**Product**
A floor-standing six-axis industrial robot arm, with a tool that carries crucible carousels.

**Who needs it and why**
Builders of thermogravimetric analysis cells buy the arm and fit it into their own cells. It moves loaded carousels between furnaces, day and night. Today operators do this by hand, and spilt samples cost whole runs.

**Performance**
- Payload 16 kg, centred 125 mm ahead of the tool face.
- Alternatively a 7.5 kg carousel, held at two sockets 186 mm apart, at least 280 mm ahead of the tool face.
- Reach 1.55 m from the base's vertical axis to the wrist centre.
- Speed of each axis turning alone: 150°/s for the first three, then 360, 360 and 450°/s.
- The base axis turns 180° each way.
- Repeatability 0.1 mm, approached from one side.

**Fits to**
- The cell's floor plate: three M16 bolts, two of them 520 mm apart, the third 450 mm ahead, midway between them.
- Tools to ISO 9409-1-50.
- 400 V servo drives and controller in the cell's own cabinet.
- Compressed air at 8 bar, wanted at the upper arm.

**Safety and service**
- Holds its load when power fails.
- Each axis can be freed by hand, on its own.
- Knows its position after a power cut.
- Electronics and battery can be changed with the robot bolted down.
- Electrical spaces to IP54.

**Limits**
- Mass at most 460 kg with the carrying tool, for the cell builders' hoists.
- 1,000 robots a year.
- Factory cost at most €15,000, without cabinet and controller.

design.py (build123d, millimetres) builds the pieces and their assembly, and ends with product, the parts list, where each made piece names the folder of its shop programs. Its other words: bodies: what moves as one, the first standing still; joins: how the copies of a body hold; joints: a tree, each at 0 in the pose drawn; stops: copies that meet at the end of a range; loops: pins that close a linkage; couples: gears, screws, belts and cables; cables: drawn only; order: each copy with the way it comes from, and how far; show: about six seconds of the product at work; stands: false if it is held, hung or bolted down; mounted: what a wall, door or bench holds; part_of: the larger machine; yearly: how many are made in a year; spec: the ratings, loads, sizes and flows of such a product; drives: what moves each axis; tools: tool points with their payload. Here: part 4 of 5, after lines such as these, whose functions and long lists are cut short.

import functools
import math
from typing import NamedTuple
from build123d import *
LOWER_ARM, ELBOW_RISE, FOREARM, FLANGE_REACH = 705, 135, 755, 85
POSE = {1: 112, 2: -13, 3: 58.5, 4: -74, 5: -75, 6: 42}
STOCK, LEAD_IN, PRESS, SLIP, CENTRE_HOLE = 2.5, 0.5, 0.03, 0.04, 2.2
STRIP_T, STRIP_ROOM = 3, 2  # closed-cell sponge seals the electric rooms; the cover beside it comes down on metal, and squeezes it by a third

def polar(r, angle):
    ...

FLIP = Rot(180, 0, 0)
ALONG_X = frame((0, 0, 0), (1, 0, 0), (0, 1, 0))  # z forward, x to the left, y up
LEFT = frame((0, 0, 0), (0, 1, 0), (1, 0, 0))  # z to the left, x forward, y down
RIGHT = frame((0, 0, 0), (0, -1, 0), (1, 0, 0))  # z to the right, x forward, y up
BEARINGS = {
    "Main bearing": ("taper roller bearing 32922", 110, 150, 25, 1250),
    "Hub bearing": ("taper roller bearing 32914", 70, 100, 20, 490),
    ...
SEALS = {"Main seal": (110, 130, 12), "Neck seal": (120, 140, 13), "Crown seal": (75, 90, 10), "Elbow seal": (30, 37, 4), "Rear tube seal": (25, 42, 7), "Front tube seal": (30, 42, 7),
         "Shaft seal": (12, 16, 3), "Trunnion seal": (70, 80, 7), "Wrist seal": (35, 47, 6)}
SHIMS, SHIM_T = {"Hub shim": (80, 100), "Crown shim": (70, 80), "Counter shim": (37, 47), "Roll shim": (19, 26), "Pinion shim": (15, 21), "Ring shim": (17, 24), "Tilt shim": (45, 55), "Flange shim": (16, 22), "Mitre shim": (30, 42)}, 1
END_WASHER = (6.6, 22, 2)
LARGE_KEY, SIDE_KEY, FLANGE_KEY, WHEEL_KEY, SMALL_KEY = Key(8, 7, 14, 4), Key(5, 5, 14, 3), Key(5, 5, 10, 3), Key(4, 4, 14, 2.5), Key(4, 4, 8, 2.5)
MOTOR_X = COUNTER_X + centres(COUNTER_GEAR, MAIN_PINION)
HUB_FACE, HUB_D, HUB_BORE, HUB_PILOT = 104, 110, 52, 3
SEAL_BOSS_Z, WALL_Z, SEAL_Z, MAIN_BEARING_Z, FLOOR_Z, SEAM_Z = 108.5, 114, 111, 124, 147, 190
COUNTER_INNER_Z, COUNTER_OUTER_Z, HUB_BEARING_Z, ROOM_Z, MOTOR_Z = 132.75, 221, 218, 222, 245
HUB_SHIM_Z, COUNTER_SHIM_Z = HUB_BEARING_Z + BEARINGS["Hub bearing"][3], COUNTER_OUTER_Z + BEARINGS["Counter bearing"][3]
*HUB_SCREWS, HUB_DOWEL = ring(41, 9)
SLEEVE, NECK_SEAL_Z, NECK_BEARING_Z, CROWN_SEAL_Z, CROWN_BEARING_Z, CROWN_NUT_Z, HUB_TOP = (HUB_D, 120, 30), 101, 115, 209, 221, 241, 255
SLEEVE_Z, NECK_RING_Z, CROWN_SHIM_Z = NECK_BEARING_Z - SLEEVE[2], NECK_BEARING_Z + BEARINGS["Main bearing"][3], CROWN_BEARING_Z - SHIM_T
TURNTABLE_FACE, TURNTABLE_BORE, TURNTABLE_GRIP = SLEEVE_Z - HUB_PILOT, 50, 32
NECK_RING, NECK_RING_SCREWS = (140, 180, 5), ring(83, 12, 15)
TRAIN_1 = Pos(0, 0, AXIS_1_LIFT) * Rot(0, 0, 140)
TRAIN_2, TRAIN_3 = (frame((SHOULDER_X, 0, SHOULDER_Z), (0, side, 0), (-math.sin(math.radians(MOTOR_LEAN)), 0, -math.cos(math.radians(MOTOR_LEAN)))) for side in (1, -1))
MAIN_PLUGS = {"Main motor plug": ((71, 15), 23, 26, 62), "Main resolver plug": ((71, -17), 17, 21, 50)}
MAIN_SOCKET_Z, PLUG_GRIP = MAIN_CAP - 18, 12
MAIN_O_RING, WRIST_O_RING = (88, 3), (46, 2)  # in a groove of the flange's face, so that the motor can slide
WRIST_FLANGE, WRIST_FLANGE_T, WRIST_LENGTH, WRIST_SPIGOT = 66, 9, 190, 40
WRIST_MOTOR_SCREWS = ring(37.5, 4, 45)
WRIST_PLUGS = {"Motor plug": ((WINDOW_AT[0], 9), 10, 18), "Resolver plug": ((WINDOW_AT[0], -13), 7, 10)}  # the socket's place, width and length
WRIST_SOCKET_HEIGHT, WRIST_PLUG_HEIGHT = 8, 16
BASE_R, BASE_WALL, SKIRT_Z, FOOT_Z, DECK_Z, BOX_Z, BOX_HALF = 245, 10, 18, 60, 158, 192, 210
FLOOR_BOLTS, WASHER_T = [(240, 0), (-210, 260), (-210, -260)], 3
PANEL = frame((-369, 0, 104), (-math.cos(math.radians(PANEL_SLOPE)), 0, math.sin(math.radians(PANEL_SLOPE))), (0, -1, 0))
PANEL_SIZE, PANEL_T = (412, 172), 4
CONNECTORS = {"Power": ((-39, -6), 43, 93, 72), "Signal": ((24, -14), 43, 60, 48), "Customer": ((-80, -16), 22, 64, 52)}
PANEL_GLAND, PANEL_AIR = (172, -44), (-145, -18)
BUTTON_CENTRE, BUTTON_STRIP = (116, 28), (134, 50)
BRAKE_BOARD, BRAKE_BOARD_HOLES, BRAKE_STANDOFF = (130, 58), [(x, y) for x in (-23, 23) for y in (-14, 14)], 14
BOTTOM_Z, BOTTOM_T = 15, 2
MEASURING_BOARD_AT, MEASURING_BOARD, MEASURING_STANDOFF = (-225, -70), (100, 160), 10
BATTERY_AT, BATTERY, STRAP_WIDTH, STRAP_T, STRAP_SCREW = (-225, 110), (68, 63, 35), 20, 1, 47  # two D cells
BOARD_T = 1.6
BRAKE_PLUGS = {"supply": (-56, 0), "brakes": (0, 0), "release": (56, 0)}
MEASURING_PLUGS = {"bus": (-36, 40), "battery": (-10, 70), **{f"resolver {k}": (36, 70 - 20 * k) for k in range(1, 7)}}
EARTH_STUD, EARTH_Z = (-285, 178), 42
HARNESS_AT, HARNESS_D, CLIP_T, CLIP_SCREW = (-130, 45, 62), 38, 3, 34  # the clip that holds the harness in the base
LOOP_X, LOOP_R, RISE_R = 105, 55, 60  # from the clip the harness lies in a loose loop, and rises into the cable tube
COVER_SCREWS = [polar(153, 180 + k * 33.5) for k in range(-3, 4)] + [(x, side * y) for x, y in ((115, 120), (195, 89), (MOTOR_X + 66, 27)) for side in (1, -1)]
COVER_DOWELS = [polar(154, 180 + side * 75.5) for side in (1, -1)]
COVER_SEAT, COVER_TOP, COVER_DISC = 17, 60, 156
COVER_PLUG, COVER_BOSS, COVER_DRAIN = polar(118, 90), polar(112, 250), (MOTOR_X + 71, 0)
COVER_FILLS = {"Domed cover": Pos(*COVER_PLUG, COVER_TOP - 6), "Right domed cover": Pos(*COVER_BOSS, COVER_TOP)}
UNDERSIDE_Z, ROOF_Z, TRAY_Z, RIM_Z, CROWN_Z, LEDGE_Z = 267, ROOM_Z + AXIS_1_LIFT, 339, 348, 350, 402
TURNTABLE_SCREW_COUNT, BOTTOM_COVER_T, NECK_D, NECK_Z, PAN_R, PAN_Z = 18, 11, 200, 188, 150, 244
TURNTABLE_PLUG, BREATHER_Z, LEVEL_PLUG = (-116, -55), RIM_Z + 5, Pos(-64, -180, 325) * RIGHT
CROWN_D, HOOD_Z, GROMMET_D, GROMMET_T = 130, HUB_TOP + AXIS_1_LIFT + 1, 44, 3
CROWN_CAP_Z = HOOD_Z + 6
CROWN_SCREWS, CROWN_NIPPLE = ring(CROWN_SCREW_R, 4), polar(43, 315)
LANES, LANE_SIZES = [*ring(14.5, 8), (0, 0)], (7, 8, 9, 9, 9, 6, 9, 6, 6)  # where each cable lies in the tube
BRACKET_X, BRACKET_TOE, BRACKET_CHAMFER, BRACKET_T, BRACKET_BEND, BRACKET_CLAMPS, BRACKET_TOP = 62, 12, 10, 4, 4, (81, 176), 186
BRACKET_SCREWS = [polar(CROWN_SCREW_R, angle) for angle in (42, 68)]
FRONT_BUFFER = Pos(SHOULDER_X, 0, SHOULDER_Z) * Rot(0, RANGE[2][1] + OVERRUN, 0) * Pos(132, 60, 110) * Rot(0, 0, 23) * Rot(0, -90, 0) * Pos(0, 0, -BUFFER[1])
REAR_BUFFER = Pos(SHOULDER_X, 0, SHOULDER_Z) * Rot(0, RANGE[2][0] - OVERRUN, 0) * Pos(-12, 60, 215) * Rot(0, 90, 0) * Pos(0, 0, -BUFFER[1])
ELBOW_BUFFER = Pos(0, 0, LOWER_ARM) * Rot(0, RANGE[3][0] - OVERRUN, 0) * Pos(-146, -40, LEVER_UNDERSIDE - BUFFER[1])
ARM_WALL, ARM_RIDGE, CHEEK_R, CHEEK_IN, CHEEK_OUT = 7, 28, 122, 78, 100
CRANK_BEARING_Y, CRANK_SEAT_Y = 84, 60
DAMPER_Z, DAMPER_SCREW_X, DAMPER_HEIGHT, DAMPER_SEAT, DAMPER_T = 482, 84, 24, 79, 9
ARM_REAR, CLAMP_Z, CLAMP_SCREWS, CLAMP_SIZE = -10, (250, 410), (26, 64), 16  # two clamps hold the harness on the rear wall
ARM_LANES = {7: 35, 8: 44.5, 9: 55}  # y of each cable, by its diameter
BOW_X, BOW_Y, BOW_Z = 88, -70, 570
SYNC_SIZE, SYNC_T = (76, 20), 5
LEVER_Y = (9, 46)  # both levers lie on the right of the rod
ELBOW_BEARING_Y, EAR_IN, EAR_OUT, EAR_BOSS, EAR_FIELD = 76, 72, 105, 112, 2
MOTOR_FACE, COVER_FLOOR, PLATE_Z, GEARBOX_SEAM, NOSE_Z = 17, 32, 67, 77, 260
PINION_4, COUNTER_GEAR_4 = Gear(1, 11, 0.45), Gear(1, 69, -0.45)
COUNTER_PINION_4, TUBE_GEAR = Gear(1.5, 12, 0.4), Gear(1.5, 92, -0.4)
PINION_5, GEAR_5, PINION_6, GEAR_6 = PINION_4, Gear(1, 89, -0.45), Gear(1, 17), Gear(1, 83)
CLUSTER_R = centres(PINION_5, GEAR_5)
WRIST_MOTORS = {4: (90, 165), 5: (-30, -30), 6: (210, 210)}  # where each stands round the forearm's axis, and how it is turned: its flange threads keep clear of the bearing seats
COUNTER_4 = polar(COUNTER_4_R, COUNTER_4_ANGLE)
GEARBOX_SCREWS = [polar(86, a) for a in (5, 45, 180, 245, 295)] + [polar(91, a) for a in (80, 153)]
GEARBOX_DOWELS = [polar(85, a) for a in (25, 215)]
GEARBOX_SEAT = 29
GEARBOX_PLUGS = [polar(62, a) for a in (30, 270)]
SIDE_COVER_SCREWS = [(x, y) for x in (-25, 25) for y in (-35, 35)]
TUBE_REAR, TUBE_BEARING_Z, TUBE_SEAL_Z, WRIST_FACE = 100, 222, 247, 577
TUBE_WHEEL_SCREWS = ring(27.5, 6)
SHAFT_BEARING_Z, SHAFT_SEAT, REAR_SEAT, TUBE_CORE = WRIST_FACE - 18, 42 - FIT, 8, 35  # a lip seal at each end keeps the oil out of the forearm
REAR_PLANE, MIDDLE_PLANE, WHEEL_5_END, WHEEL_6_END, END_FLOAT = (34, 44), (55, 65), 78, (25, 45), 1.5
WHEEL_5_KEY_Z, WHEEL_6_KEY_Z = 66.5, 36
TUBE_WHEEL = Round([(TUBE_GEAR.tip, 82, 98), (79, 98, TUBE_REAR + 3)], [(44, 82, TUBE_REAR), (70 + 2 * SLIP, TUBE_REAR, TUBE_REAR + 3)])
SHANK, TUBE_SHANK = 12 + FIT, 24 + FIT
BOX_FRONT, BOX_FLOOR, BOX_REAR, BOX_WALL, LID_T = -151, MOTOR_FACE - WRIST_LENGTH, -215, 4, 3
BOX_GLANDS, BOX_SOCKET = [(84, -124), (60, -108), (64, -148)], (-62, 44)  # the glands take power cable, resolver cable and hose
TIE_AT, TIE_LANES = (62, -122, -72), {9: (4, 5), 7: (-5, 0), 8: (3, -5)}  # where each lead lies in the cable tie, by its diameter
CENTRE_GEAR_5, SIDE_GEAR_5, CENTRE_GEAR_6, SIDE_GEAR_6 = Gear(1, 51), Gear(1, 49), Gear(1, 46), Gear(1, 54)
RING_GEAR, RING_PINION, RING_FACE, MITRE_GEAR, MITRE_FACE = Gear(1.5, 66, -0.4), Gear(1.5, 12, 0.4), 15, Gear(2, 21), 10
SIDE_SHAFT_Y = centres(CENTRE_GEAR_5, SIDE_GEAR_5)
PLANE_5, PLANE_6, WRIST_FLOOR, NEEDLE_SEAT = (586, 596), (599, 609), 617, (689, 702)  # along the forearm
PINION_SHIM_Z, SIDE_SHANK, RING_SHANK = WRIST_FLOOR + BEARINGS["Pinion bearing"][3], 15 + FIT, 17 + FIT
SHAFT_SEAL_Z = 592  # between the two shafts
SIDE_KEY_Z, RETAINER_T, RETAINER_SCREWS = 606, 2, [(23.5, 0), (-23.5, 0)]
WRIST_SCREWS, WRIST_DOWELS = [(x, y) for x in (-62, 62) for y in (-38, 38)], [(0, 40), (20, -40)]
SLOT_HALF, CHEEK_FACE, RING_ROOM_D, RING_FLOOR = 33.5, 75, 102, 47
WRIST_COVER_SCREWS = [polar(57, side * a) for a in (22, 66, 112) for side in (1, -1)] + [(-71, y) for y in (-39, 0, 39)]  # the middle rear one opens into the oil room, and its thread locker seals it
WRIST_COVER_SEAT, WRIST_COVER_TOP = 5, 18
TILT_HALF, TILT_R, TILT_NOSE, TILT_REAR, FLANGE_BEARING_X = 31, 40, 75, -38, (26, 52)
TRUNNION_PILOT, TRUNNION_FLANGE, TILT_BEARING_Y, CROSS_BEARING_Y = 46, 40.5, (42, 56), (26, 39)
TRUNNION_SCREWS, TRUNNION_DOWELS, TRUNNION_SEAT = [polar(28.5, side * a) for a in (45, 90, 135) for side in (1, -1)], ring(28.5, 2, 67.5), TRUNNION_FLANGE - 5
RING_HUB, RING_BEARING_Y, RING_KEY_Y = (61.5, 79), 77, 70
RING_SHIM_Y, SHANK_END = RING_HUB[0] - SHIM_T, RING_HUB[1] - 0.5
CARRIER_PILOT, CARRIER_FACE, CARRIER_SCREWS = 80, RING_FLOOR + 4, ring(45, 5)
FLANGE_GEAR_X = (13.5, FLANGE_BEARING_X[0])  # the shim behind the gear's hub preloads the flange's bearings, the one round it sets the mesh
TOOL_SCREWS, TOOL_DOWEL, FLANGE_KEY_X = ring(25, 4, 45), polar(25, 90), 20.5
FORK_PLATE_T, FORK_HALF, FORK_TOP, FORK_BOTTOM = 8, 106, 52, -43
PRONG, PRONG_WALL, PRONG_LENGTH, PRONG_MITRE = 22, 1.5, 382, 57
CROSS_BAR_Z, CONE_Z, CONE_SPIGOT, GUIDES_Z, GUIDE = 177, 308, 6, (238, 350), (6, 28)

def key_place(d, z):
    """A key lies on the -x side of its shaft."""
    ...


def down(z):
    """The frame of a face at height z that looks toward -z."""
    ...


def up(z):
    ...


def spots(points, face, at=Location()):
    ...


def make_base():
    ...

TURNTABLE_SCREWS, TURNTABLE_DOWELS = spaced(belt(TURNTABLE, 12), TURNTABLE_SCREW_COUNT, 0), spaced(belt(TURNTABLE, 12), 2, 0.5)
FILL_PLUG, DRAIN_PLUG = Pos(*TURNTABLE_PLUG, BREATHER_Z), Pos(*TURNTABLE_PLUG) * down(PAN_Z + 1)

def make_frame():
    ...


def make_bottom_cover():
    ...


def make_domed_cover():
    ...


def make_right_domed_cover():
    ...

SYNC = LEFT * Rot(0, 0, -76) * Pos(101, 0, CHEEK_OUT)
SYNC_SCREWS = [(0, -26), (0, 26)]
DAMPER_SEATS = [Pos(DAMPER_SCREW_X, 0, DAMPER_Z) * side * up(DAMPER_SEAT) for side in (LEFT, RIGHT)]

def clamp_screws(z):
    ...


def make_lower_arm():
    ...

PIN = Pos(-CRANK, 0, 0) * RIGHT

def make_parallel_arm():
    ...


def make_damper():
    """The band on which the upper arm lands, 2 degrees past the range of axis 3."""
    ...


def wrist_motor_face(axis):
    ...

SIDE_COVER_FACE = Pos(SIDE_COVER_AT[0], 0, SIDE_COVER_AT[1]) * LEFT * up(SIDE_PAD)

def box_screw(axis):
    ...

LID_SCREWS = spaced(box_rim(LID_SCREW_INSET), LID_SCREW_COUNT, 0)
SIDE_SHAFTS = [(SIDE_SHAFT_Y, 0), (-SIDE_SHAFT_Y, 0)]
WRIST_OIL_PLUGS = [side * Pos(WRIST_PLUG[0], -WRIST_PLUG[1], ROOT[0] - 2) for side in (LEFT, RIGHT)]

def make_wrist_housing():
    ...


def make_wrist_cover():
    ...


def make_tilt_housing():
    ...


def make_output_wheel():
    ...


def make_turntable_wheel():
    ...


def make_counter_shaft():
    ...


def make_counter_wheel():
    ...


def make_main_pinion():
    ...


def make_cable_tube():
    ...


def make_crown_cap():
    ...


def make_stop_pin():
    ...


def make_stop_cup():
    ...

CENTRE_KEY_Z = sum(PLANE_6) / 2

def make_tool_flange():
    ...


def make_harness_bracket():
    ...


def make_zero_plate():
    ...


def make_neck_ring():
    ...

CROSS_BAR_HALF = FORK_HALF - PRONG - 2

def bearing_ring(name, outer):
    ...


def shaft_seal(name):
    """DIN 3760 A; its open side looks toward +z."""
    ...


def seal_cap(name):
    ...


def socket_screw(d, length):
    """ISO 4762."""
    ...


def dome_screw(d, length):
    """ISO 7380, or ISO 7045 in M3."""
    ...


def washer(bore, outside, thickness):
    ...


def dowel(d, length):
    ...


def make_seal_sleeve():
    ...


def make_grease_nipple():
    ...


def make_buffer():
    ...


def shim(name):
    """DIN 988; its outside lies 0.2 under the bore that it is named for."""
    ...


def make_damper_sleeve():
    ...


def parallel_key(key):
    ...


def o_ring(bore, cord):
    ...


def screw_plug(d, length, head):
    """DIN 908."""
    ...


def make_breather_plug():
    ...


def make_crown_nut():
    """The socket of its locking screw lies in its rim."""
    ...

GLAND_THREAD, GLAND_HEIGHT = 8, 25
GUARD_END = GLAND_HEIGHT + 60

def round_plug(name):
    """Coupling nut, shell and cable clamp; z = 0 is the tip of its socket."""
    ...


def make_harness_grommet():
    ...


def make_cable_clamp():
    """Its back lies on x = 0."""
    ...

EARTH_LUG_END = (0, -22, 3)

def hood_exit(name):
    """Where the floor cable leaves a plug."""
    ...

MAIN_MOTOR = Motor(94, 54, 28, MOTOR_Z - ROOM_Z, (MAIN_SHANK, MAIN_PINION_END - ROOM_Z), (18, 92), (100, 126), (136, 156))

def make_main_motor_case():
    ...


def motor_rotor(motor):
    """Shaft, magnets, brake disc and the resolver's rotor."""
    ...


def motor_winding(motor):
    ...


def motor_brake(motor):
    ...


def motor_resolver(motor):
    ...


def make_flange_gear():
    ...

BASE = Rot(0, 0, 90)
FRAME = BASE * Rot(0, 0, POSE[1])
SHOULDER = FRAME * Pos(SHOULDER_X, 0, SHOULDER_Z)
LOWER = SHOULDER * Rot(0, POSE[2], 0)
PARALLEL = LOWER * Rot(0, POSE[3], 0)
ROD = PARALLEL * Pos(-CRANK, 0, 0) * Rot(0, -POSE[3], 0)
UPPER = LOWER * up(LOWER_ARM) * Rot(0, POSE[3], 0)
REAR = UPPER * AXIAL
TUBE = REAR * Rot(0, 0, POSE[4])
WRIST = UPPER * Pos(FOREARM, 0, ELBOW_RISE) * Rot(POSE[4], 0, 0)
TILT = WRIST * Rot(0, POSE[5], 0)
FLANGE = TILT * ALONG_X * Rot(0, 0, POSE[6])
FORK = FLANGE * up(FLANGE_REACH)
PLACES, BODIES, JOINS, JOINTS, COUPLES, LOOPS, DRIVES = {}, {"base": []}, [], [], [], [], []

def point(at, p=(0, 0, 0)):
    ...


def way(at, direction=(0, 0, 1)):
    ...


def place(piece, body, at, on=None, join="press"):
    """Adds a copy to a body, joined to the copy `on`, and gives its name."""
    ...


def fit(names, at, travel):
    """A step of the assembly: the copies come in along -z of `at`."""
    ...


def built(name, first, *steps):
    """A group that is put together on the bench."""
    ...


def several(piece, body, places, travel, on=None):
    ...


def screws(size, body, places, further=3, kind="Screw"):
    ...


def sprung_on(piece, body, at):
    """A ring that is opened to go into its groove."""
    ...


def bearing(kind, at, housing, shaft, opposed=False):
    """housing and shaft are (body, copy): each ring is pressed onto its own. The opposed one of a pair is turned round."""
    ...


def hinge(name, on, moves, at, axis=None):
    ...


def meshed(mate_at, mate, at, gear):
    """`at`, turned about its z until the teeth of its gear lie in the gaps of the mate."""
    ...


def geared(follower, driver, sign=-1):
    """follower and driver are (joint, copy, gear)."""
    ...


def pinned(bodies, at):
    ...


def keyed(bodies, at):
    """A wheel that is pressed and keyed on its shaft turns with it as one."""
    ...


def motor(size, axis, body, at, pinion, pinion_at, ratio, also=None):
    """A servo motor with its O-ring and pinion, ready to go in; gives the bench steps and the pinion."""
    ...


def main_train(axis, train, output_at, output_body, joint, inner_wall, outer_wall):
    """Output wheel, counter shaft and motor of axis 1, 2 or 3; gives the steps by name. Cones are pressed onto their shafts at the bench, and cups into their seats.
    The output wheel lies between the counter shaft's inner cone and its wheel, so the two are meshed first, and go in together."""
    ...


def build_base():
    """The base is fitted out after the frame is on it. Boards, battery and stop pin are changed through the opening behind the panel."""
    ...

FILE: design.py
def build_frame():
    base, housing, cover = place("Base", "base", BASE), place("Frame", "frame", FRAME), place("Bottom cover", "frame", FRAME)
    hinge("axis 1", "base", "frame", FRAME * up(UNDERSIDE_Z), 1)
    turning, fixed, below = FRAME * TRAIN_1, BASE * TRAIN_1, FRAME * FLIP
    train = main_train(1, turning, fixed, "base", "axis 1", cover, housing)
    wheel = train["wheel"]
    return [{"put": [base]}, train["counter"],
            built("bottom cover", cover, several("Neck seal", "frame", [turning * up(NECK_SEAL_Z)], 50, cover), fit(bearing("Main bearing", turning * up(NECK_BEARING_Z), ("frame", cover), ("base", wheel), True), FRAME, 40),
                  several("Neck ring", "frame", [turning * up(NECK_RING_Z)], 25), screws("M6x12", "frame", spots(NECK_RING_SCREWS, up(NECK_RING_Z + NECK_RING[2]), turning), kind="Button screw"),
                  fit(train["inner cup"], FRAME, 20)),
            built("gears 1", wheel, train["dowel"], train["mesh"], fit("@bottom cover", below, 90), fit(place("Seal sleeve", "base", fixed * up(SLEEVE_Z), wheel), below, 45)),
            built("frame", housing, fit(train["counter shim"], below, 90), fit(train["outer cup"], below, 80),
                  fit(place("Crown seal", "frame", turning * down(CROWN_SEAL_Z + SEALS["Crown seal"][2]), housing), FRAME, 55),
                  several("Dowel 8x20", "frame", spots(TURNTABLE_DOWELS, down(UNDERSIDE_Z + 12), FRAME), 15, housing), fit("@gears 1", below, 110),
                  screws("M8x25", "frame", spots(TURNTABLE_SCREWS, down(UNDERSIDE_Z - BOTTOM_COVER_T), FRAME)),
                  several("Crown shim", "base", [fixed * up(CROWN_SHIM_Z)], 45), fit(bearing("Hub bearing", turning * up(CROWN_BEARING_Z), ("frame", housing), ("base", wheel)), FRAME, 45), several("Crown nut", "base", [fixed * up(CROWN_NUT_Z)], 25),
                  *[several("Oil plug M10", "frame", [FRAME * at], 12) for at in (DRAIN_PLUG, LEVEL_PLUG)], several("Breather plug", "frame", [FRAME * FILL_PLUG], 12)),
            fit("@frame", BASE, 45), screws("M12x55", "base", spots(HUB_SCREWS, down(TURNTABLE_FACE - TURNTABLE_GRIP), fixed)), several("Cable tube", "base", [fixed], 210, wheel),
            *[several("Buffer", "frame", [FRAME * at], 20) for at in (FRONT_BUFFER, REAR_BUFFER)],
            several("Crown cap", "frame", [FRAME], 20), screws("M5x30", "frame", spots(CROWN_SCREWS, up(CROWN_CAP_Z), FRAME)), several("Grease nipple", "frame", spots([CROWN_NIPPLE], up(CROWN_CAP_Z), FRAME), 10),
            several("Harness grommet", "frame", [FRAME * up(CROWN_CAP_Z)], 15, "Crown cap-1"), *train["motor"]]


def build_shoulder():
    arm, crank = place("Lower arm", "lower arm", LOWER), place("Parallel arm", "parallel arm", PARALLEL)
    hinge("axis 2", "frame", "lower arm", SHOULDER * LEFT * up(HUB_FACE), 2)
    hinge("parallel arm", "frame", "parallel arm", SHOULDER * LEFT * up(-HUB_FACE))
    rings = bearing("Crank bearing", LOWER * RIGHT * up(CRANK_BEARING_Y), ("lower arm", arm), ("parallel arm", crank))
    clamps = [{"put": [place("Cable clamp", "lower arm", LOWER * Pos(ARM_REAR + ARM_WALL, 0, z))], "path": [way(LOWER, (25, -sum(CLAMP_SCREWS) / 2, 0)), way(LOWER, (0, 0, -140 - z))]} for z in CLAMP_Z[::-1]]
    sleeves = [LOWER * at for at in DAMPER_SEATS]
    steps = [built("lower arm", arm, *clamps, screws("M5x16", "lower arm", [LOWER * at for z in CLAMP_Z for at in clamp_screws(z)]), fit(rings, LOWER * RIGHT, 25), {"put": [crank], "path": [way(LOWER, (0, 40, 0)), way(LOWER, (-220, 0, 0))]},
                   several("Zero plate", "lower arm", [LOWER * SYNC * up(1)], 10), screws("M5x12", "lower arm", spots(SYNC_SCREWS, up(1 + SYNC_T), LOWER * SYNC)),
                   fit(place("Damper", "lower arm", LOWER * up(DAMPER_Z)), LOWER * ALONG_X, 90), several("Buffer", "lower arm", [LOWER * ELBOW_BUFFER], 20),
                   *[several("Damper sleeve", "lower arm", [at], 12) for at in sleeves], *[screws("M8x20", "lower arm", [at * up(DAMPER_T + 0.5)]) for at in sleeves]),
             fit("@lower arm", FRAME, 330)]
    for axis, train, link, body, joint, head, size, piece in ((2, FRAME * TRAIN_2, LOWER * LEFT, "lower arm", "axis 2", CHEEK_IN + 1, "M12x45", "Domed cover"),
                                                              (3, FRAME * TRAIN_3, PARALLEL * RIGHT, "parallel arm", "parallel arm", CRANK_SEAT_Y, "M12x65", "Right domed cover")):
        lid = train * up(SEAM_Z)
        cover = place(piece, "frame", lid)
        parts = main_train(axis, train, link, body, joint, "Frame-1", cover)
        bolts = screws(size, body, spots(HUB_SCREWS, down(head), link))["put"]
        wheel = parts["wheel"]
        main_cup, main_cone = bearing("Main bearing", train * up(MAIN_BEARING_Z), ("frame", "Frame-1"), (body, wheel))
        hub_cup, hub_cone = bearing("Hub bearing", train * up(HUB_BEARING_Z), ("frame", cover), (body, wheel), True)
        steps += [several("Main seal", "frame", [train * up(SEAL_Z)], 80, "Frame-1"), fit(main_cup, train, 65), fit(parts["inner cup"], train, 55), parts["counter"],
                  built(f"gears {axis}", wheel, fit(main_cone, train * FLIP, 50), fit(hub_cone, train, 25), parts["dowel"], fit(place("Hub seal cap", body, link * up(226), wheel), train, 15), parts["mesh"]),
                  fit(f"@gears {axis}", train, 100), {"put": bolts, "path": [way(link, (0, 0, -head - 28)), way(LOWER, (200, 0, -130))]},
                  built(f"cover {axis}", cover, fit([place("Hub shim", "frame", train * up(HUB_SHIM_Z)), parts["counter shim"]], train * FLIP, 55), fit([hub_cup, parts["outer cup"]], train * FLIP, 55)),
                  several("Dowel 8x20", "frame", spots(COVER_DOWELS, up(-12), lid), 15, "Frame-1"), fit(f"@cover {axis}", train, 60), screws("M8x30", "frame", spots(COVER_SCREWS, up(COVER_SEAT), lid)),
                  several("Screw plug M16", "frame", [lid * COVER_FILLS[piece]], 15), several("Oil plug M10", "frame", spots([COVER_DRAIN], up(COVER_SEAT), lid), 50), *parts["motor"]]
    cap = FRAME * up(CROWN_CAP_Z)
    held = [cap * Pos(BRACKET_X, 0, z) * Rot(0, 180, 0) for z in BRACKET_CLAMPS]
    from_behind = [way(cap, step) for step in ((0, 0, 14), (-60, 0, 0), (0, -50, 0), (-260, 0, 0))]
    return steps + [built("harness bracket", place("Harness bracket", "frame", cap), fit([place("Cable clamp", "frame", at) for at in held], held[0] * ALONG_X, 10),
                          screws("M5x12", "frame", spots([(y, z) for y in CLAMP_SCREWS for z in BRACKET_CLAMPS], up(BRACKET_X + BRACKET_T), cap * ALONG_X))),
                    {"put": ["@harness bracket"], "path": from_behind}, {"put": screws("M6x12", "frame", spots(BRACKET_SCREWS, up(BRACKET_T), cap))["put"], "path": from_behind}]


def build_wrist():
    """Gives the bench steps, and the places of the two side gears."""
    housing, tilt, flange = place("Wrist housing", "forearm", WRIST), place("Tilt housing", "tilt", TILT), place("Tool flange", "flange", FLANGE)
    covers = [place("Wrist cover", "forearm", WRIST * side * up(CHEEK_FACE)) for side in (LEFT, RIGHT)]
    hinge("axis 5", "forearm", "tilt", WRIST * LEFT, 5)
    hinge("axis 6", "tilt", "flange", FLANGE * up(FLANGE_BEARING_X[1]), 6)
    back, left, right, (gear_front, gear_back) = FLANGE * FLIP, TILT * LEFT, TILT * RIGHT, FLANGE_GEAR_X
    flange_gear = place("Flange gear", "flange", FLANGE, flange)
    (rear_cup, rear_cone), front_rings = (bearing("Flange bearing", FLANGE * up(x), ("tilt", tilt), ("flange", flange), x == FLANGE_BEARING_X[0]) for x in FLANGE_BEARING_X)
    steps = [built("flange", flange, several("Flange shim", "flange", [FLANGE * down(gear_back + SHIM_T)], 20), several("Key 5x5x10", "flange", [FLANGE * key_place(16 + PRESS, FLANGE_KEY_X)], 8)),
             built("tilt", tilt, fit(rear_cup, back, 80), fit(front_rings, FLANGE, 30), several("Wrist seal", "tilt", [FLANGE * down(TILT_NOSE - 1)], 10, tilt) | {"from": way(FLANGE)},
                   fit("@flange", FLANGE, 70), fit(rear_cone, back, 80),  # a tube backs the front cone from behind while the flange is pressed in, so the rear cone comes after it
                   several("Mitre shim", "flange", [FLANGE * down(gear_back)], 70), fit(flange_gear, back, 70), several("End washer", "flange", [FLANGE * down(gear_front)], 60),
                   screws("M6x16", "flange", [FLANGE * down(gear_front - END_WASHER[2])]) | {"travel": 70}, several("Tilt seal cap", "tilt", [FLANGE * up(TILT_REAR)], 10, tilt) | {"from": way(back)})]
    # Axis 6 crosses the wrist inside the hollow trunnion. The thrust of its two bevel gears goes through the spacer and the ring bearing into the cover
    drive, hollow = place("Drive trunnion", "tilt", left), place("Hollow trunnion", "tilt", right)
    cross_at = meshed(FLANGE, MITRE_GEAR, right, MITRE_GEAR)
    cross = place("Cross pinion", "cross shaft", cross_at)
    shank = lambda body, at: [several("Ring shim", body, [at * up(RING_SHIM_Y)], 25), several("Key 5x5x14", body, [at * key_place(RING_SHANK, RING_KEY_Y)], 6)]
    outer_ring, inner_ring = bearing("Cross bearing", right * up(CROSS_BEARING_Y[0]), ("tilt", hollow), ("cross shaft", cross))  # its inner ring is loose, so each is pressed on its own
    steps += [built("hollow trunnion", hollow, fit(outer_ring, right * FLIP, 20)),
              built("cross shaft", cross, fit(inner_ring, right, 60), fit("@hollow trunnion", right, 60),
                    several("Cross spacer", "cross shaft", [cross_at], 45), *shank("cross shaft", cross_at)),
              built("drive trunnion", drive, *shank("tilt", left))]
    rings = {5: left * up(SIDE_SHAFT_Y), 6: cross_at * up(SIDE_SHAFT_Y)}
    ring_5, ring_6 = place("Ring gear", "tilt", rings[5], drive), place("Ring gear", "ring gear 6", rings[6])
    hinge("cross shaft", "tilt", "cross shaft", right * up(CROSS_BEARING_Y[1]))
    hinge("ring gear 6", "forearm", "ring gear 6", right * up(RING_BEARING_Y + 3))
    geared(("cross shaft", cross, MITRE_GEAR), ("axis 6", flange_gear, MITRE_GEAR))
    keyed(("ring gear 6", "cross shaft"), cross_at * Pos(-RING_SHANK / 2, 0, RING_KEY_Y))
    # The two side shafts
    rearward, shafts, side_gears, tails = TUBE * FLIP, [], {}, []
    for axis, (y, _), ring_gear, joint, piece in ((5, SIDE_SHAFTS[0], ring_5, "axis 5", "Bend side gear"), (6, SIDE_SHAFTS[1], ring_6, "ring gear 6", "Turn side gear")):
        body = f"side shaft {axis}"
        pinion_at = meshed(rings[axis], RING_GEAR, TUBE * Pos(y, 0, FOREARM) * FLIP, RING_PINION)
        pinion, along = place("Ring pinion", body, pinion_at), pinion_at * up(FOREARM) * FLIP
        key_at = along * key_place(SIDE_SHANK, SIDE_KEY_Z)
        # A tube, slipped over the shank, drives the needle bearing's outer ring into its seat; the spacer and the rear bearing follow, with the pinion's head backed through the open cheek
        steps.append(built(body, pinion, fit(bearing("Needle bearing", along * up(NEEDLE_SEAT[0]), ("forearm", housing), (body, pinion)), rearward, 130)))
        shafts += [fit(f"@{body}", rearward, 150), fit(place("Shaft spacer", body, along), rearward, 120), fit(place("Pinion shim", body, along * up(PINION_SHIM_Z)), rearward, 55),
                   fit(bearing("Pinion bearing", along * up(WRIST_FLOOR), ("forearm", housing), (body, pinion)), rearward, 55),
                   {"put": [place("Key 5x5x14", body, key_at)], "path": [way(key_at, (0, 0, 4)), way(rearward, (0, 0, 45))]}]
        side_gears[axis] = (place(piece, body, along), along)
        tails += [fit(side_gears[axis][0], rearward, 45), several("End washer", body, [along * down(PLANE_5[0])], 15), screws("M6x12", body, [along * down(PLANE_5[0] - END_WASHER[2])])]
        hinge(body, "forearm", body, along * down(WRIST_FLOOR))
        geared((body, pinion, RING_PINION), (joint, ring_gear, RING_GEAR))
    shafts += [fit(bearing("Small bearing", TUBE * up(WRIST_FLOOR), ("forearm", housing), ("inner shaft", "Inner shaft-1")), rearward, 50),
               several("Bearing retainer", "forearm", [TUBE * down(WRIST_FLOOR)], 50), screws("M4x8", "forearm", spots(RETAINER_SCREWS, down(WRIST_FLOOR - RETAINER_T), TUBE)), *tails]
    # The tilt housing is hung in its bearings first; then come the side shafts, and last the ring gears
    fitting = [fit("@tilt", TILT * ALONG_X, 130), several("Dowel 6x12", "tilt", spots(TRUNNION_DOWELS, up(TILT_HALF - 7), left), 60, tilt), fit("@drive trunnion", left, 55), fit("@cross shaft", right, 70)]
    for axis, side, trunnion, ring_gear, body, shaft_at in ((5, LEFT, drive, ring_5, "tilt", left), (6, RIGHT, hollow, ring_6, "cross shaft", cross_at)):
        cheek = WRIST * side
        carrier = place("Bearing carrier", "forearm", cheek)
        steps.append(built(f"carrier {axis}", carrier, several("Tilt shim", "forearm", [cheek * down(TILT_BEARING_Y[1] + SHIM_T)], 20),
                           fit(bearing("Tilt bearing", cheek * up(TILT_BEARING_Y[0]), ("forearm", carrier), ("tilt", trunnion), True), cheek * FLIP, 20)))
        fitting += [screws("M5x16", "tilt", spots(TRUNNION_SCREWS, up(TRUNNION_SEAT), TILT * side), 45), several("Trunnion seal", "forearm", [cheek * up(SLOT_HALF)], 55, housing),
                    fit(f"@carrier {axis}", cheek, 45), screws("M5x12", "forearm", spots(CARRIER_SCREWS, up(CARRIER_FACE), cheek), 30, "Button screw")]
        shafts += [fit(ring_gear, cheek, 35), several("End washer", body, [shaft_at * up(RING_HUB[1])], 12), screws("M6x12", body, [shaft_at * up(RING_HUB[1] + END_WASHER[2])], 10, "Button screw")]
    fitting += [*shafts, fit(bearing("Ring bearing", right * up(RING_BEARING_Y), ("forearm", covers[1]), ("ring gear 6", ring_6)), right, 15),
                several("Counter shim", "forearm", [right * up(RING_BEARING_Y + BEARINGS["Ring bearing"][3])], 10)]
    for cover, side in zip(covers, (LEFT, RIGHT)):
        fitting += [fit(cover, WRIST * side, 20), screws("M5x12", "forearm", spots(WRIST_COVER_SCREWS, up(CHEEK_FACE + WRIST_COVER_SEAT), WRIST * side))]
    fitting += [*[several("Oil plug M10", "forearm", [WRIST * at], 12) for at in WRIST_OIL_PLUGS],
                several("Dowel 6x16", "forearm", spots(WRIST_DOWELS, down(WRIST_FACE + 8), TUBE), 12, housing)]
    return [*steps, built("wrist", housing, *fitting)], side_gears


def build_upper_arm(side_gears):
    housing, tube = place("Upper arm housing", "upper arm", UPPER), place("Forearm tube", "forearm", TUBE)
    plate, cover = place("Bearing plate", "upper arm", REAR * up(PLATE_Z)), place("Motor housing", "upper arm", REAR)
    hinge("axis 4", "upper arm", "forearm", REAR * up(TUBE_BEARING_Z), 4)
    back, held = REAR * FLIP, ("upper arm", housing)
    # Axis 4
    wheel_4 = place("Tube wheel", "forearm", TUBE)
    counter_at = meshed(TUBE, TUBE_GEAR, REAR * Pos(*COUNTER_4), COUNTER_PINION_4)
    counter = place("Roll counter shaft", "counter shaft 4", counter_at)
    counter_wheel = place("Roll counter wheel", "counter shaft 4", counter_at, counter)
    hinge("counter shaft 4", "upper arm", "counter shaft 4", counter_at * up(PLATE_Z))
    geared(("counter shaft 4", counter, COUNTER_PINION_4), ("axis 4", wheel_4, TUBE_GEAR))
    # Axes 5 and 6: each shaft turns in the tube. Its wheel is pressed and keyed on, behind a circlip, and runs in the rear bearing
    outer_at, inner_at = meshed(side_gears[5][1], SIDE_GEAR_5, TUBE, CENTRE_GEAR_5), meshed(side_gears[6][1], SIDE_GEAR_6, TUBE, CENTRE_GEAR_6)
    outer, inner = place("Outer shaft", "outer shaft", outer_at), place("Inner shaft", "inner shaft", inner_at)
    centre_5, centre_6 = place("Bend centre gear", "outer shaft", outer_at, outer), place("Turn centre gear", "inner shaft", inner_at, inner)
    wheel_5, wheel_6 = place("Bend wheel", "wheel 5", outer_at), place("Turn wheel", "wheel 6", inner_at)
    for axis, shaft, centre, gear, side_gear in ((5, "outer shaft", centre_5, CENTRE_GEAR_5, SIDE_GEAR_5), (6, "inner shaft", centre_6, CENTRE_GEAR_6, SIDE_GEAR_6)):
        hinge(shaft, "forearm", shaft, TUBE * up(WRIST_FACE))
        hinge(f"wheel {axis}", "upper arm", f"wheel {axis}", REAR * up(PLATE_Z if axis == 5 else COVER_FLOOR))
        geared((shaft, centre, gear), (f"side shaft {axis}", side_gears[axis][0], side_gear), 1)
    keyed(("wheel 5", "outer shaft"), outer_at * Pos(-TUBE_SHANK / 2, 0, WHEEL_5_KEY_Z))
    keyed(("wheel 6", "inner shaft"), inner_at * Pos(-SHANK / 2, 0, WHEEL_6_KEY_Z))
    key = lambda body, at, d, z, size="4x4x8": several(f"Key {size}", body, [at * key_place(d, z)], 6)
    bench = [built("counter shaft 4", counter, key("counter shaft 4", counter_at, 12 + PRESS, sum(REAR_PLANE) / 2), fit(counter_wheel, back, 25),
                   fit(bearing("Small bearing", counter_at * up(COVER_FLOOR - 8), ("upper arm", cover), ("counter shaft 4", counter)), back, 10)),
             built("inner shaft", inner, key("inner shaft", inner_at, SHANK, WHEEL_6_KEY_Z, "4x4x14")),
             built("bearing plate", plate, fit(bearing("Wheel bearing", REAR * up(GEARBOX_SEAM - 7), ("upper arm", plate), ("wheel 5", wheel_5)), REAR, 10), fit(wheel_5, back, 25)),
             built("motor housing", cover, several("Roll shim", "upper arm", [counter_at * up(COVER_FLOOR - 8 - SHIM_T)], 50))]
    steps = [fit(bearing("Tube bearing", REAR * up(TUBE_BEARING_Z), held, ("forearm", tube)), REAR, 45), several("Main seal", "upper arm", [REAR * down(TUBE_SEAL_Z + 12)], 20, housing) | {"from": way(REAR)},
             fit(tube, REAR, 170), several("Hub shim", "upper arm", [REAR * down(TUBE_REAR + 23 + SHIM_T)], 55), fit(bearing("Hub bearing", REAR * up(TUBE_REAR + 3), held, ("forearm", tube), True), back, 50),
             fit(bearing("Small bearing", counter_at * up(102), held, ("counter shaft 4", counter)), back, 40), fit(wheel_4, back, 35),
             screws("M5x20", "forearm", spots(TUBE_WHEEL_SCREWS, down(TUBE_WHEEL.outer[0][1] + 6), TUBE)),
             fit(bearing("Shaft bearing", TUBE * up(SHAFT_BEARING_Z), ("forearm", tube), ("outer shaft", outer)), REAR, 25), fit(outer, back, 530),
             several("Rear tube seal", "forearm", [TUBE * down(TUBE_REAR + REAR_SEAT)], 65, tube), several("Front tube seal", "forearm", [TUBE * up(WRIST_FACE - 7.5)], 30, tube), fit(centre_5, REAR, 35),
             key("outer shaft", outer_at, TUBE_SHANK, WHEEL_5_KEY_Z, "4x4x14"),
             several("Dowel 6x28", "upper arm", spots(GEARBOX_DOWELS, down(GEARBOX_SEAM + 9), REAR), 12, housing), fit("@bearing plate", back, 60),
             sprung_on("Circlip 24", "outer shaft", outer_at * down(MIDDLE_PLANE[0])),
             fit("@inner shaft", back, 600), several("Shaft seal", "outer shaft", [outer_at * up(SHAFT_SEAL_Z)], 35, outer), key("inner shaft", inner_at, SHANK, CENTRE_KEY_Z),
             fit(centre_6, REAR, 30), fit("@counter shaft 4", back, 90), fit(wheel_6, back, 30), sprung_on("Circlip 12", "inner shaft", inner_at * down(WHEEL_6_END[0])),
             fit(bearing("Stub bearing", REAR * up(WHEEL_6_END[0]), ("upper arm", cover), ("wheel 6", wheel_6)), back, 15),
             fit("@motor housing", back, 50), screws("M6x60", "upper arm", spots(GEARBOX_SCREWS, down(GEARBOX_SEAT), REAR)), several("Oil plug M10", "upper arm", spots(GEARBOX_PLUGS, down(MOTOR_FACE), REAR), 12)]
    ratios = {4: (TUBE_GEAR, COUNTER_PINION_4, COUNTER_GEAR_4, PINION_4), 5: (RING_GEAR, RING_PINION, SIDE_GEAR_5, CENTRE_GEAR_5, GEAR_5, PINION_5),
              6: (RING_GEAR, RING_PINION, SIDE_GEAR_6, CENTRE_GEAR_6, GEAR_6, PINION_6)}
    for axis, piece, wheel_at, joint, wheel in ((4, "Roll pinion", counter_at, "counter shaft 4", counter_wheel), (5, "Bend pinion", outer_at, "wheel 5", wheel_5), (6, "Turn pinion", inner_at, "wheel 6", wheel_6)):
        gears, face = ratios[axis], REAR * wrist_motor_face(axis)
        pinion_at = meshed(wheel_at, gears[-2], REAR * Pos(*polar(CLUSTER_R, WRIST_MOTORS[axis][0])), gears[-1])
        ratio = math.prod(a.teeth / b.teeth for a, b in zip(gears[::2], gears[1::2]))
        motor_bench, pinion = motor("Wrist", axis, "upper arm", face, piece, pinion_at, ratio, None if axis == 4 else axis - 1)
        hinge(f"rotor {axis}", "upper arm", f"rotor {axis}", face * FLIP)
        geared((f"rotor {axis}", pinion, gears[-1]), (joint, wheel, gears[-2]))
        bench.append(motor_bench)
        steps += [fit(f"@motor {axis}", back, 60), screws("M5x16", "upper arm", spots(WRIST_MOTOR_SCREWS, up(WRIST_FLANGE_T), face))]
    side = UPPER * SIDE_COVER_FACE
    steps += [several("Side cover", "upper arm", [side], 10), screws("M5x12", "upper arm", spots(SIDE_COVER_SCREWS, up(4), side))]
    return [*bench, built("upper arm", housing, *steps)]


def build_elbow():
    """The nuts clamp the bearings' inner rings, the sleeves and the lower arm's head together."""
    shaft = place("Elbow shaft", "lower arm", UPPER * LEFT)
    hinge("axis 3", "lower arm", "upper arm", UPPER * LEFT, 3)
    steps = [{"put": ["@upper arm"], "from": way(LOWER), "travel": 260}, fit(shaft, UPPER * LEFT, 220)]
    for side in (UPPER * LEFT, UPPER * RIGHT):
        steps += [several("Elbow seal", "upper arm", [side * up(EAR_IN - 0.5)], 45, "Upper arm housing-1"), several("Elbow sleeve", "lower arm", [side], 50),
                  fit(bearing("Elbow bearing", side * up(ELBOW_BEARING_Y), ("upper arm", "Upper arm housing-1"), ("lower arm", shaft)), side, 40),
                  several("Elbow nut", "lower arm", [side * up(ELBOW_BEARING_Y + 15)], 25), several("Elbow cap", "upper arm", [side], 10, "Upper arm housing-1")]
    rod = place("Tie rod", "tie rod", ROD)
    hinge("tie rod", "parallel arm", "tie rod", ROD * LEFT)
    pinned(("tie rod", "upper arm"), UPPER * PIN)
    bench, pins = [], []
    # The lower bearing keeps the rod in its plane; the upper one aligns itself to its pin, which tilts as the upper arm's lever gives
    for body, link, kind in (("parallel arm", PARALLEL, "Rod bearing"), ("upper arm", UPPER, "Rod head bearing")):
        pin = place("Rod pin", body, link * PIN)
        bench.append(fit(bearing(kind, link * PIN * up(-LEVER_Y[0]), ("tie rod", rod), (body, pin)), link * PIN * FLIP, 25))
        pins += [fit(pin, link * PIN * FLIP, 85), *[{"put": [place(piece, body, link * PIN * up(LEVER_Y[1] + z))], "path": [way(link * PIN, (0, 0, 27 - z)), way(link, (-150, 0, -60))]} for piece, z in (("Washer M16", 0), ("Rod nut", 3))]]
    return [*steps, built("tie rod", rod, *bench), fit("@tie rod", ROD * LEFT, 20), *pins]


def build_connection_box():
    back = REAR * FLIP
    box = place("Connection box", "upper arm", REAR)
    ends = {axis: REAR * wrist_motor_face(axis) * up(WRIST_LENGTH) for axis in WRIST_MOTORS}
    plugs = [place(name, "upper arm", end * Pos(*at), f"Wrist motor case-{axis - 3}") for axis, end in ends.items() for name, (at, *_) in WRIST_PLUGS.items()]
    gaskets = [place("Motor gasket", "upper arm", end * up(STRIP_ROOM - STRIP_T), box, "glue") for end in ends.values()]
    return [built("connection box", box, fit(gaskets, REAR, 30), several("Cable gland", "upper arm", spots(BOX_GLANDS, up(BOX_FRONT - 0.5), REAR), 10),
                  several("Air coupling", "upper arm", [REAR * Pos(*BOX_SOCKET, BOX_FLOOR)], 10), fit(place("Lid seal", "upper arm", REAR * up(BOX_REAR + STRIP_ROOM - STRIP_T), box, "glue"), back, 10)),
            fit("@connection box", back, 50), screws("M6x12", "upper arm", [REAR * box_screw(axis) * up(6) for axis in WRIST_MOTORS]), fit(plugs, back, 10),
            {"put": [place("Cable tie", "upper arm", REAR * Pos(*TIE_AT))], "in_place": "tied"},
            several("Box lid", "upper arm", [REAR * up(BOX_REAR - LID_T)], 10) | {"from": way(back)}, screws("M4x8", "upper arm", spots(LID_SCREWS, down(BOX_REAR - LID_T), REAR))]


def build_fork():
    """TIG welded."""
    plate, level = place("Fork plate", "flange", FORK), FORK * Pos(0, FORK_TOP - PRONG / 2, FORK_PLATE_T)
    upward, steps, prongs = level * LEFT, [], []
    for side in (1, -1):
        at = level * Pos(side * (CROSS_BAR_HALF + PRONG / 2), 0)
        prongs.append(place("Prong", "flange", at * Rot(0, 0, 90 - 90 * side), plate, "weld"))
        cone = place("Locating cone", "flange", at * up(CONE_Z) * LEFT * up(PRONG / 2), prongs[-1], "weld")
        guides = [place("Guide rod", "flange", at * Pos(-side * (PRONG / 2 - 2.5), (PRONG + GUIDE[0]) / 2, z), prongs[-1], "weld") for z in GUIDES_Z]
        steps += [fit(prongs[-1], level, 20), fit([cone, *guides], upward, 10)]
    bar = place("Cross bar", "flange", level * up(CROSS_BAR_Z) * ALONG_X, prongs[0], "weld")
    JOINS.append([bar, prongs[1], "weld"])
    return [built("fork", plate, *steps, fit(bar, upward, 30)), several("Dowel 6x16", "flange", [FORK * Pos(*TOOL_DOWEL, -8)], 10, "Tool flange-1"), fit("@fork", FORK, 15),
            screws("M6x16", "flange", spots(TOOL_SCREWS, up(FORK_PLATE_T), FORK))]


def build():
    order = build_frame() + build_shoulder()
    wrist, side_gears = build_wrist()
    order += [*build_upper_arm(side_gears), *build_elbow(), *wrist, fit("@wrist", TUBE, 55), screws("M8x30", "forearm", spots(WRIST_SCREWS, down(WRIST_FACE - 13), TUBE)),
              *build_connection_box(), *build_base(), *build_fork()]
    seats = [BASE * Pos(x, y, FOOT_Z) for x, y in FLOOR_BOLTS]
    return order + [several("Washer M16", "base", seats, 10), several("Floor bolt", "base", [at * up(WASHER_T) for at in seats], FOOT_Z + 10)]


ORDER = build()

# ================================================================ Cables

def leg(body, at, *points):
    """Points of a cable in one body's frame: (x, y, z), and its direction there if that is fixed."""
    return [(body, Vector(point(at, p[:3])), Vector(way(at, p[3])).normalized() if len(p) > 3 else None) for p in points]


def cable(d, finish, *legs):
    """Where no direction is fixed, the cable runs on the arc through its two neighbours."""
    stations, through = [station for part in legs for station in part], []
    for k, (body, here, heading) in enumerate(stations):
        if heading is None:
            before, after = here - stations[k - 1][1], stations[k + 1][1] - here
            heading = (before.normalized() * after.length + after.normalized() * before.length).normalized()
        through.append([body, [round(v, 1) for v in here], [round(v, 3) for v in heading]])
    return {"d": d, "finish": finish, "through": through}


UP, DOWN, FORWARD, BACK = (0, 0, 1), (0, 0, -1), (1, 0, 0), (-1, 0, 0)
BLACK, GREY, BLUE, PAINTED, EARTH = "black rubber", "#9a9890 plastic", "#2a62c9 plastic", "#e2560c plastic", "#8fbf2a plastic"
INSIDE = BASE * PANEL
MEASURING_TOP = BASE * Pos(*MEASURING_BOARD_AT, MEASURING_STANDOFF + BOARD_T) * up(BOTTOM_Z)
BRAKE_TOP = INSIDE * Pos(*BUTTON_CENTRE, PANEL_T - BRAKE_STANDOFF) * FLIP * up(BOARD_T)
PLUG_HEIGHT = 9


def from_socket(name, x, y):
    """Out of the back of a socket on the panel."""
    (cx, cy), *_ = CONNECTORS[name]
    return leg("base", INSIDE, (cx + x, cy + y, PANEL_T - 12, DOWN))


def from_board(name):
    return leg("base", MEASURING_TOP, (*MEASURING_PLUGS[name], PLUG_HEIGHT, UP))


def through_axis_1(lane):
    """From the clip in the base, round a loose loop and up the cable tube. With axis 1 at 0 it lies untwisted; the 800 between the clip and the
    grommet take 180 degrees each way, and the loop gives the length that the winding takes."""
    (x, y), (clip_x, clip_y, z) = LANES[lane], HARNESS_AT
    loop = [(clip_x - 10, clip_y - y, z + x, FORWARD), (clip_x + 15, clip_y - y, z + x, FORWARD), (LOOP_X - 40, 2 * LOOP_R - y, z + x, FORWARD), (LOOP_X, 2 * LOOP_R - y, z + x, FORWARD),
            (LOOP_X + LOOP_R - y, LOOP_R, z + x, (0, -1, 0)), (LOOP_X, y, z + x, BACK), (RISE_R, y, z + x, BACK), (x, y, z + RISE_R, UP)]
    wound = lambda body, share: leg(body, BASE * Rot(0, 0, share * POSE[1]), (x, y, z + RISE_R + share * (HOOD_Z - z - RISE_R)))
    return leg("base", BASE, *loop) + wound("base", 0.25) + wound("base", 0.5) + wound("frame", 0.75) + leg("frame", FRAME, (x, y, HOOD_Z, UP), (x, y, CROWN_CAP_Z + GROMMET_T, UP))


def turned_aside(lane, heading, angle):
    """Straight over the grommet a cable bends toward its heading, and so stays under the tie rod at its lowest."""
    r, (x, y), (dx, dy) = 3.1 * LANE_SIZES[lane], LANES[lane], polar(1, heading)
    along, rise = polar(1, angle)
    return leg("frame", FRAME, (x + dx * r * (1 - along), y + dy * r * (1 - along), CROWN_CAP_Z + GROMMET_T + r * rise, (dx * rise, dy * rise, along)))


def to_main_motor(axis, lead, lane, heading):
    """lead 0 is the power cable, 1 the resolver cable."""
    ((x, y), _, _, length), gap, side = list(MAIN_PLUGS.values())[lead], 11 * lead, -1 if axis == 3 else 1
    face, end = FRAME * {1: TRAIN_1, 2: TRAIN_2, 3: TRAIN_3}[axis] * Pos(MOTOR_X, 0, MOTOR_Z), MAIN_SOCKET_Z + PLUG_GRIP - length
    beyond = 14 * (y * side < 0)  # the farther socket's lead passes outside the other
    if axis == 1:
        between = leg("frame", face, (-140, 36 + gap, 36 - gap), (0, 100 + gap, 28 - gap))
    else:
        between = leg("frame", FRAME, (-70 - gap, side * (100 - gap), 390 - gap), (-92 - gap, side * 185, 388 - gap)) + leg("frame", face, (60 + gap, side * (90 + gap), 2))
    return turned_aside(lane, heading, 90) + between + leg("frame", face, (x + beyond, y + side * (33 + beyond), end - 33 - beyond, (0, -side, 0.2)), (x, y, end, UP))


def into_box(gland):
    return leg("upper arm", REAR, (*gland, BOX_FRONT - 0.5 + GLAND_HEIGHT, DOWN), (*gland, BOX_FRONT - GLAND_THREAD, DOWN))


def up_the_arm(lane, heading, gland):
    """Up the bracket beside the tie rod, in a slack bow past the axis of the shoulder, through the clamps in the lower arm, over the head's bridge, and into the connection box.
    The two bows are the slack for axes 2 and 3."""
    d = LANE_SIZES[lane]
    x, y, tied, beside = ARM_REAR + ARM_WALL + CLAMP_SIZE / 2, ARM_LANES[d], Vector(TIE_AT) + Vector(TIE_LANES[d]), BRACKET_X - CLAMP_SIZE / 2
    return (turned_aside(lane, heading, 65) + leg("frame", FRAME * up(CROWN_CAP_Z), (beside, y, BRACKET_CLAMPS[0] - 8, UP), (beside, y, BRACKET_CLAMPS[1] + 8, UP))
            + leg("lower arm", LOWER, (30, y, 70), (55, y, 125), (x, y, CLAMP_Z[0] - 10, UP), (x, y, CLAMP_Z[1] + 10, UP), (BOW_X, y + BOW_Y, BOW_Z, UP), (38, y - 32, LOWER_ARM - 12))
            + leg("upper arm", UPPER, (2, y - 24, 32)) + leg("upper arm", REAR, (tied.X, tied.Y, tied.Z + 7, DOWN), (tied.X, tied.Y, tied.Z - 2, DOWN)) + into_box(gland))


def to_wrist_motor(axis, lead):
    """From a gland of the connection box to a plug; lead 0 is power and brake, 1 the resolver."""
    (x, y), plug = BOX_GLANDS[lead], (wrist_motor_face(axis) * Pos(*list(WRIST_PLUGS.values())[lead][0], WRIST_LENGTH + WRIST_PLUG_HEIGHT)).position
    neck = Vector(84 - 18 * lead + 4 * (axis - 5), -84, BOX_REAR + 14 - 2 * lead)
    across = Vector(plug.X - neck.X, plug.Y - neck.Y).normalized()
    return leg("upper arm", REAR, (x + 2.2 * (axis - 5), y, BOX_FRONT - GLAND_THREAD, DOWN), (*neck, (across.X / 2, 1, 0)), (*(plug - across * 13 + Vector(0, 0, -13)), tuple(across)), (*plug, UP))


def floor_cable(name, x):
    """From a plug's hood down to the floor, toward the controller."""
    (cx, cy), *_ = CONNECTORS[name]
    return leg("base", INSIDE * Pos(cx, cy, PANEL_T) * hood_exit(name), (0, 0, 40, UP)) + leg("base", BASE, (-545, x, 22), (-610, x, 9, BACK))


RESOLVER_SPLICE = leg("base", MEASURING_TOP, (*MEASURING_PLUGS["resolver 5"], 36, UP))
CABLES = [
    cable(16, GREY, floor_cable("Power", 42)),
    cable(9, GREY, floor_cable("Signal", 14)),
    # The cell's own lead
    cable(8, GREY, leg("base", INSIDE, (*PANEL_GLAND, PANEL_T - GLAND_THREAD, UP), (*PANEL_GLAND, PANEL_T + GUARD_END, UP)), leg("base", BASE, (-520, -150, 50), (-555, -90, 10), (-525, -25, 5), (-450, 5, 5, FORWARD))),
    *[cable(9, PAINTED, from_socket("Power", 6 - 12 * (axis % 2), 12 * axis - 36), through_axis_1(lane), to_main_motor(axis, 0, lane, heading)) for axis, lane, heading in ((1, 4, 135), (2, 3, 115), (3, 6, 245))],
    *[cable(6, PAINTED, from_board(f"resolver {axis}"), through_axis_1(lane), to_main_motor(axis, 1, lane, heading)) for axis, lane, heading in ((1, 5, 160), (2, 8, 100), (3, 7, 250))],
    cable(9, BLACK, from_socket("Power", 6, 14), through_axis_1(2), up_the_arm(2, 40, BOX_GLANDS[0])),
    *[cable(3.5, BLACK, from_board(f"resolver {axis}"), RESOLVER_SPLICE) for axis in WRIST_MOTORS],
    cable(7, BLACK, RESOLVER_SPLICE, through_axis_1(0), up_the_arm(0, 50, BOX_GLANDS[1])),
    cable(8, BLUE, leg("base", INSIDE, (*PANEL_AIR, PANEL_T - GLAND_THREAD, DOWN)), through_axis_1(1), up_the_arm(1, 42, BOX_GLANDS[2]),
          leg("upper arm", REAR, (58, -100, BOX_REAR + 6, (-0.2, 1, 0)), (22, -34, BOX_REAR + 6, (-0.7, 0.7, 0)), (-40, 23, BOX_REAR + 6, (-0.7, 0.7, 0)), (*BOX_SOCKET, BOX_FLOOR - GLAND_THREAD, UP))),
    *[cable(3.5, BLACK, to_wrist_motor(axis, lead)) for axis in WRIST_MOTORS for lead in (0, 1)],
    cable(5, BLACK, from_socket("Signal", 0, 0), leg("base", MEASURING_TOP, (*MEASURING_PLUGS["bus"], PLUG_HEIGHT, DOWN))),
    cable(3, BLACK, leg("base", BASE * Pos(*BATTERY_AT, BOTTOM_Z + BOTTOM_T), (-18, -BATTERY[1] / 2, 10, (0, -1, 0)), (-14, -85, 40)), leg("base", MEASURING_TOP, (*MEASURING_PLUGS["battery"], PLUG_HEIGHT, DOWN))),
    cable(5, BLACK, from_socket("Power", -6, 30), leg("base", INSIDE, (8, 26, -46)), leg("base", BRAKE_TOP, (*BRAKE_PLUGS["supply"], PLUG_HEIGHT, DOWN))),
    cable(5, BLACK, from_socket("Power", -6, 22), leg("base", INSIDE, (8, 14, -54), (125, 10, -56)), leg("base", BRAKE_TOP, (*BRAKE_PLUGS["release"], PLUG_HEIGHT, DOWN))),
    # The brakes' cores join the four motor cables ahead of the clip
    cable(6, BLACK, leg("base", BRAKE_TOP, (*BRAKE_PLUGS["brakes"], PLUG_HEIGHT, UP)), through_axis_1(8)[:1]),
    cable(4, EARTH, from_socket("Power", 6, 30), leg("base", BASE * Pos(*EARTH_STUD) * down(EARTH_Z) * Rot(0, 0, 180), (*EARTH_LUG_END, (0, 1, 0)))),
]


def copies(name, piece):
    return [at * piece for at in PLACES[name]]


if __name__ == "__main__":
    assembly = Compound(children=[
        *copies("Base", make_base()),  # Base
        *copies("Frame", make_frame()),  # Frame
        *copies("Bottom cover", make_bottom_cover()),  # Bottom cover
        *copies("Turntable wheel", make_turntable_wheel()),  # Turntable wheel
        *copies("Counter shaft", make_counter_shaft()),  # Counter shaft
        *copies("Key 8x7x14", parallel_key(LARGE_KEY)),  # Key 8x7x14
        *copies("Counter wheel", make_counter_wheel()),  # Counter wheel
        *copies("Main motor case", make_main_motor_case()),  # Main motor case
        *copies("Main motor rotor", motor_rotor(MAIN_MOTOR)),  # Main motor rotor
        *copies("Main motor winding", motor_winding(MAIN_MOTOR)),  # Main motor winding
        *copies("Main motor brake", motor_brake(MAIN_MOTOR)),  # Main motor brake
        *copies("Main motor resolver", motor_resolver(MAIN_MOTOR)),  # Main motor resolver
        *copies("Main motor seal", shaft_seal("Main motor seal")),  # Main motor seal
        *copies("Main pinion", make_main_pinion()),  # Main pinion
        *copies("Main motor O-ring", o_ring(*MAIN_O_RING)),  # Main motor O-ring
        *copies("Main motor plug", round_plug("Main motor plug")),  # Main motor plug
        *copies("Main resolver plug", round_plug("Main resolver plug")),  # Main resolver plug
        *copies("Counter bearing outer ring", bearing_ring("Counter bearing", outer=True)),  # Counter bearing outer ring
        *copies("Counter bearing inner ring", bearing_ring("Counter bearing", outer=False)),  # Counter bearing inner ring
        *copies("Counter shim", shim("Counter shim")),  # Counter shim
        *copies("Dowel 10x24", dowel(10, 24)),  # Dowel 10x24
        *copies("Screw M8x25", socket_screw(8, 25)),  # Screw M8x25
        *copies("Stop pin", make_stop_pin()),  # Stop pin
        *copies("Stop cup", make_stop_cup()),  # Stop cup
        *copies("Neck seal", shaft_seal("Neck seal")),  # Neck seal
        *copies("Main bearing outer ring", bearing_ring("Main bearing", outer=True)),  # Main bearing outer ring
        *copies("Main bearing inner ring", bearing_ring("Main bearing", outer=False)),  # Main bearing inner ring
        *copies("Neck ring", make_neck_ring()),  # Neck ring
        *copies("Button screw M6x12", dome_screw(6, 12)),  # Button screw M6x12
        *copies("Crown seal", shaft_seal("Crown seal")),  # Crown seal
        *copies("Dowel 8x20", dowel(8, 20)),  # Dowel 8x20
        *copies("Seal sleeve", make_seal_sleeve()),  # Seal sleeve
        *copies("Hub bearing outer ring", bearing_ring("Hub bearing", outer=True)),  # Hub bearing outer ring
        *copies("Hub bearing inner ring", bearing_ring("Hub bearing", outer=False)),  # Hub bearing inner ring
        *copies("Crown shim", shim("Crown shim")),  # Crown shim
        *copies("Crown nut", make_crown_nut()),  # Crown nut
        *copies("Breather plug", make_breather_plug()),  # Breather plug
        *copies("Oil plug M10", screw_plug(10, 8, 14)),  # Oil plug M10
        *copies("Screw M12x55", socket_screw(12, 55)),  # Screw M12x55
        *copies("Cable tube", make_cable_tube()),  # Cable tube
        *copies("Buffer", make_buffer()),  # Buffer
        *copies("Crown cap", make_crown_cap()),  # Crown cap
        *copies("Screw M5x30", socket_screw(5, 30)),  # Screw M5x30
        *copies("Harness bracket", make_harness_bracket()),  # Harness bracket
        *copies("Screw M5x12", socket_screw(5, 12)),  # Screw M5x12
        *copies("Grease nipple", make_grease_nipple()),  # Grease nipple
        *copies("Harness grommet", make_harness_grommet()),  # Harness grommet
        *copies("Lower arm", make_lower_arm()),  # Lower arm
        *copies("Parallel arm", make_parallel_arm()),  # Parallel arm
        *copies("Crank bearing outer ring", bearing_ring("Crank bearing", outer=True)),  # Crank bearing outer ring
        *copies("Crank bearing inner ring", bearing_ring("Crank bearing", outer=False)),  # Crank bearing inner ring
        *copies("Cable clamp", make_cable_clamp()),  # Cable clamp
        *copies("Screw M5x16", socket_screw(5, 16)),  # Screw M5x16
        *copies("Zero plate", make_zero_plate()),  # Zero plate
        *copies("Damper", make_damper()),  # Damper
        *copies("Damper sleeve", make_damper_sleeve()),  # Damper sleeve
        *copies("Screw M8x20", socket_screw(8, 20)),  # Screw M8x20
        *copies("Domed cover", make_domed_cover()),  # Domed cover
        *copies("Right domed cover", make_right_domed_cover()),  # Right domed cover
        *copies("Output wheel", make_output_wheel()),  # Output wheel
        *copies("Screw M12x45", socket_screw(12, 45)),  # Screw M12x45
        *copies("Main seal", shaft_seal("Main seal")),  # Main seal
        *copies("Hub seal cap", seal_cap("Hub seal cap")),  # Hub seal cap
        *copies("Hub shim", shim("Hub shim")),  # Hub shim
        *copies("Screw M8x30", socket_screw(8, 30)),  # Screw M8x30
        *copies("Screw plug M16", screw_plug(16, 12, 21)),  # Screw plug M16
        *copies("Screw M12x65", socket_screw(12, 65)),  # Screw M12x65
        *copies("Wrist housing", make_wrist_housing()),  # Wrist housing
        *copies("Tilt housing", make_tilt_housing()),  # Tilt housing
        *copies("Tool flange", make_tool_flange()),  # Tool flange
        *copies("Wrist cover", make_wrist_cover()),  # Wrist cover
        *copies("Flange gear", make_flange_gear()),  # Flange gear
        *copies("Flange bearing outer ring", bearing_ring("Flange bearing", outer=True)),  # Flange bearing outer ring
        *copies("Flange bearing inner ring", bearing_ring("Flange bearing", outer=False)),  # Flange bearing inner ring
        *copies("Flange shim", shim("Flange shim")),  # Flange shim
        *copies("Key 5x5x10", parallel_key(FLANGE_KEY)),  # Key 5x5x10
        *copies("Wrist seal", shaft_seal("Wrist seal")),  # Wrist seal
        *copies("Mitre shim", shim("Mitre shim")),  # Mitre shim
        *copies("End washer", washer(*END_WASHER)),  # End washer
        *copies("Screw M6x16", socket_screw(6, 16)),  # Screw M6x16
        *copies("Tilt seal cap", seal_cap("Tilt seal cap")),  # Tilt seal cap
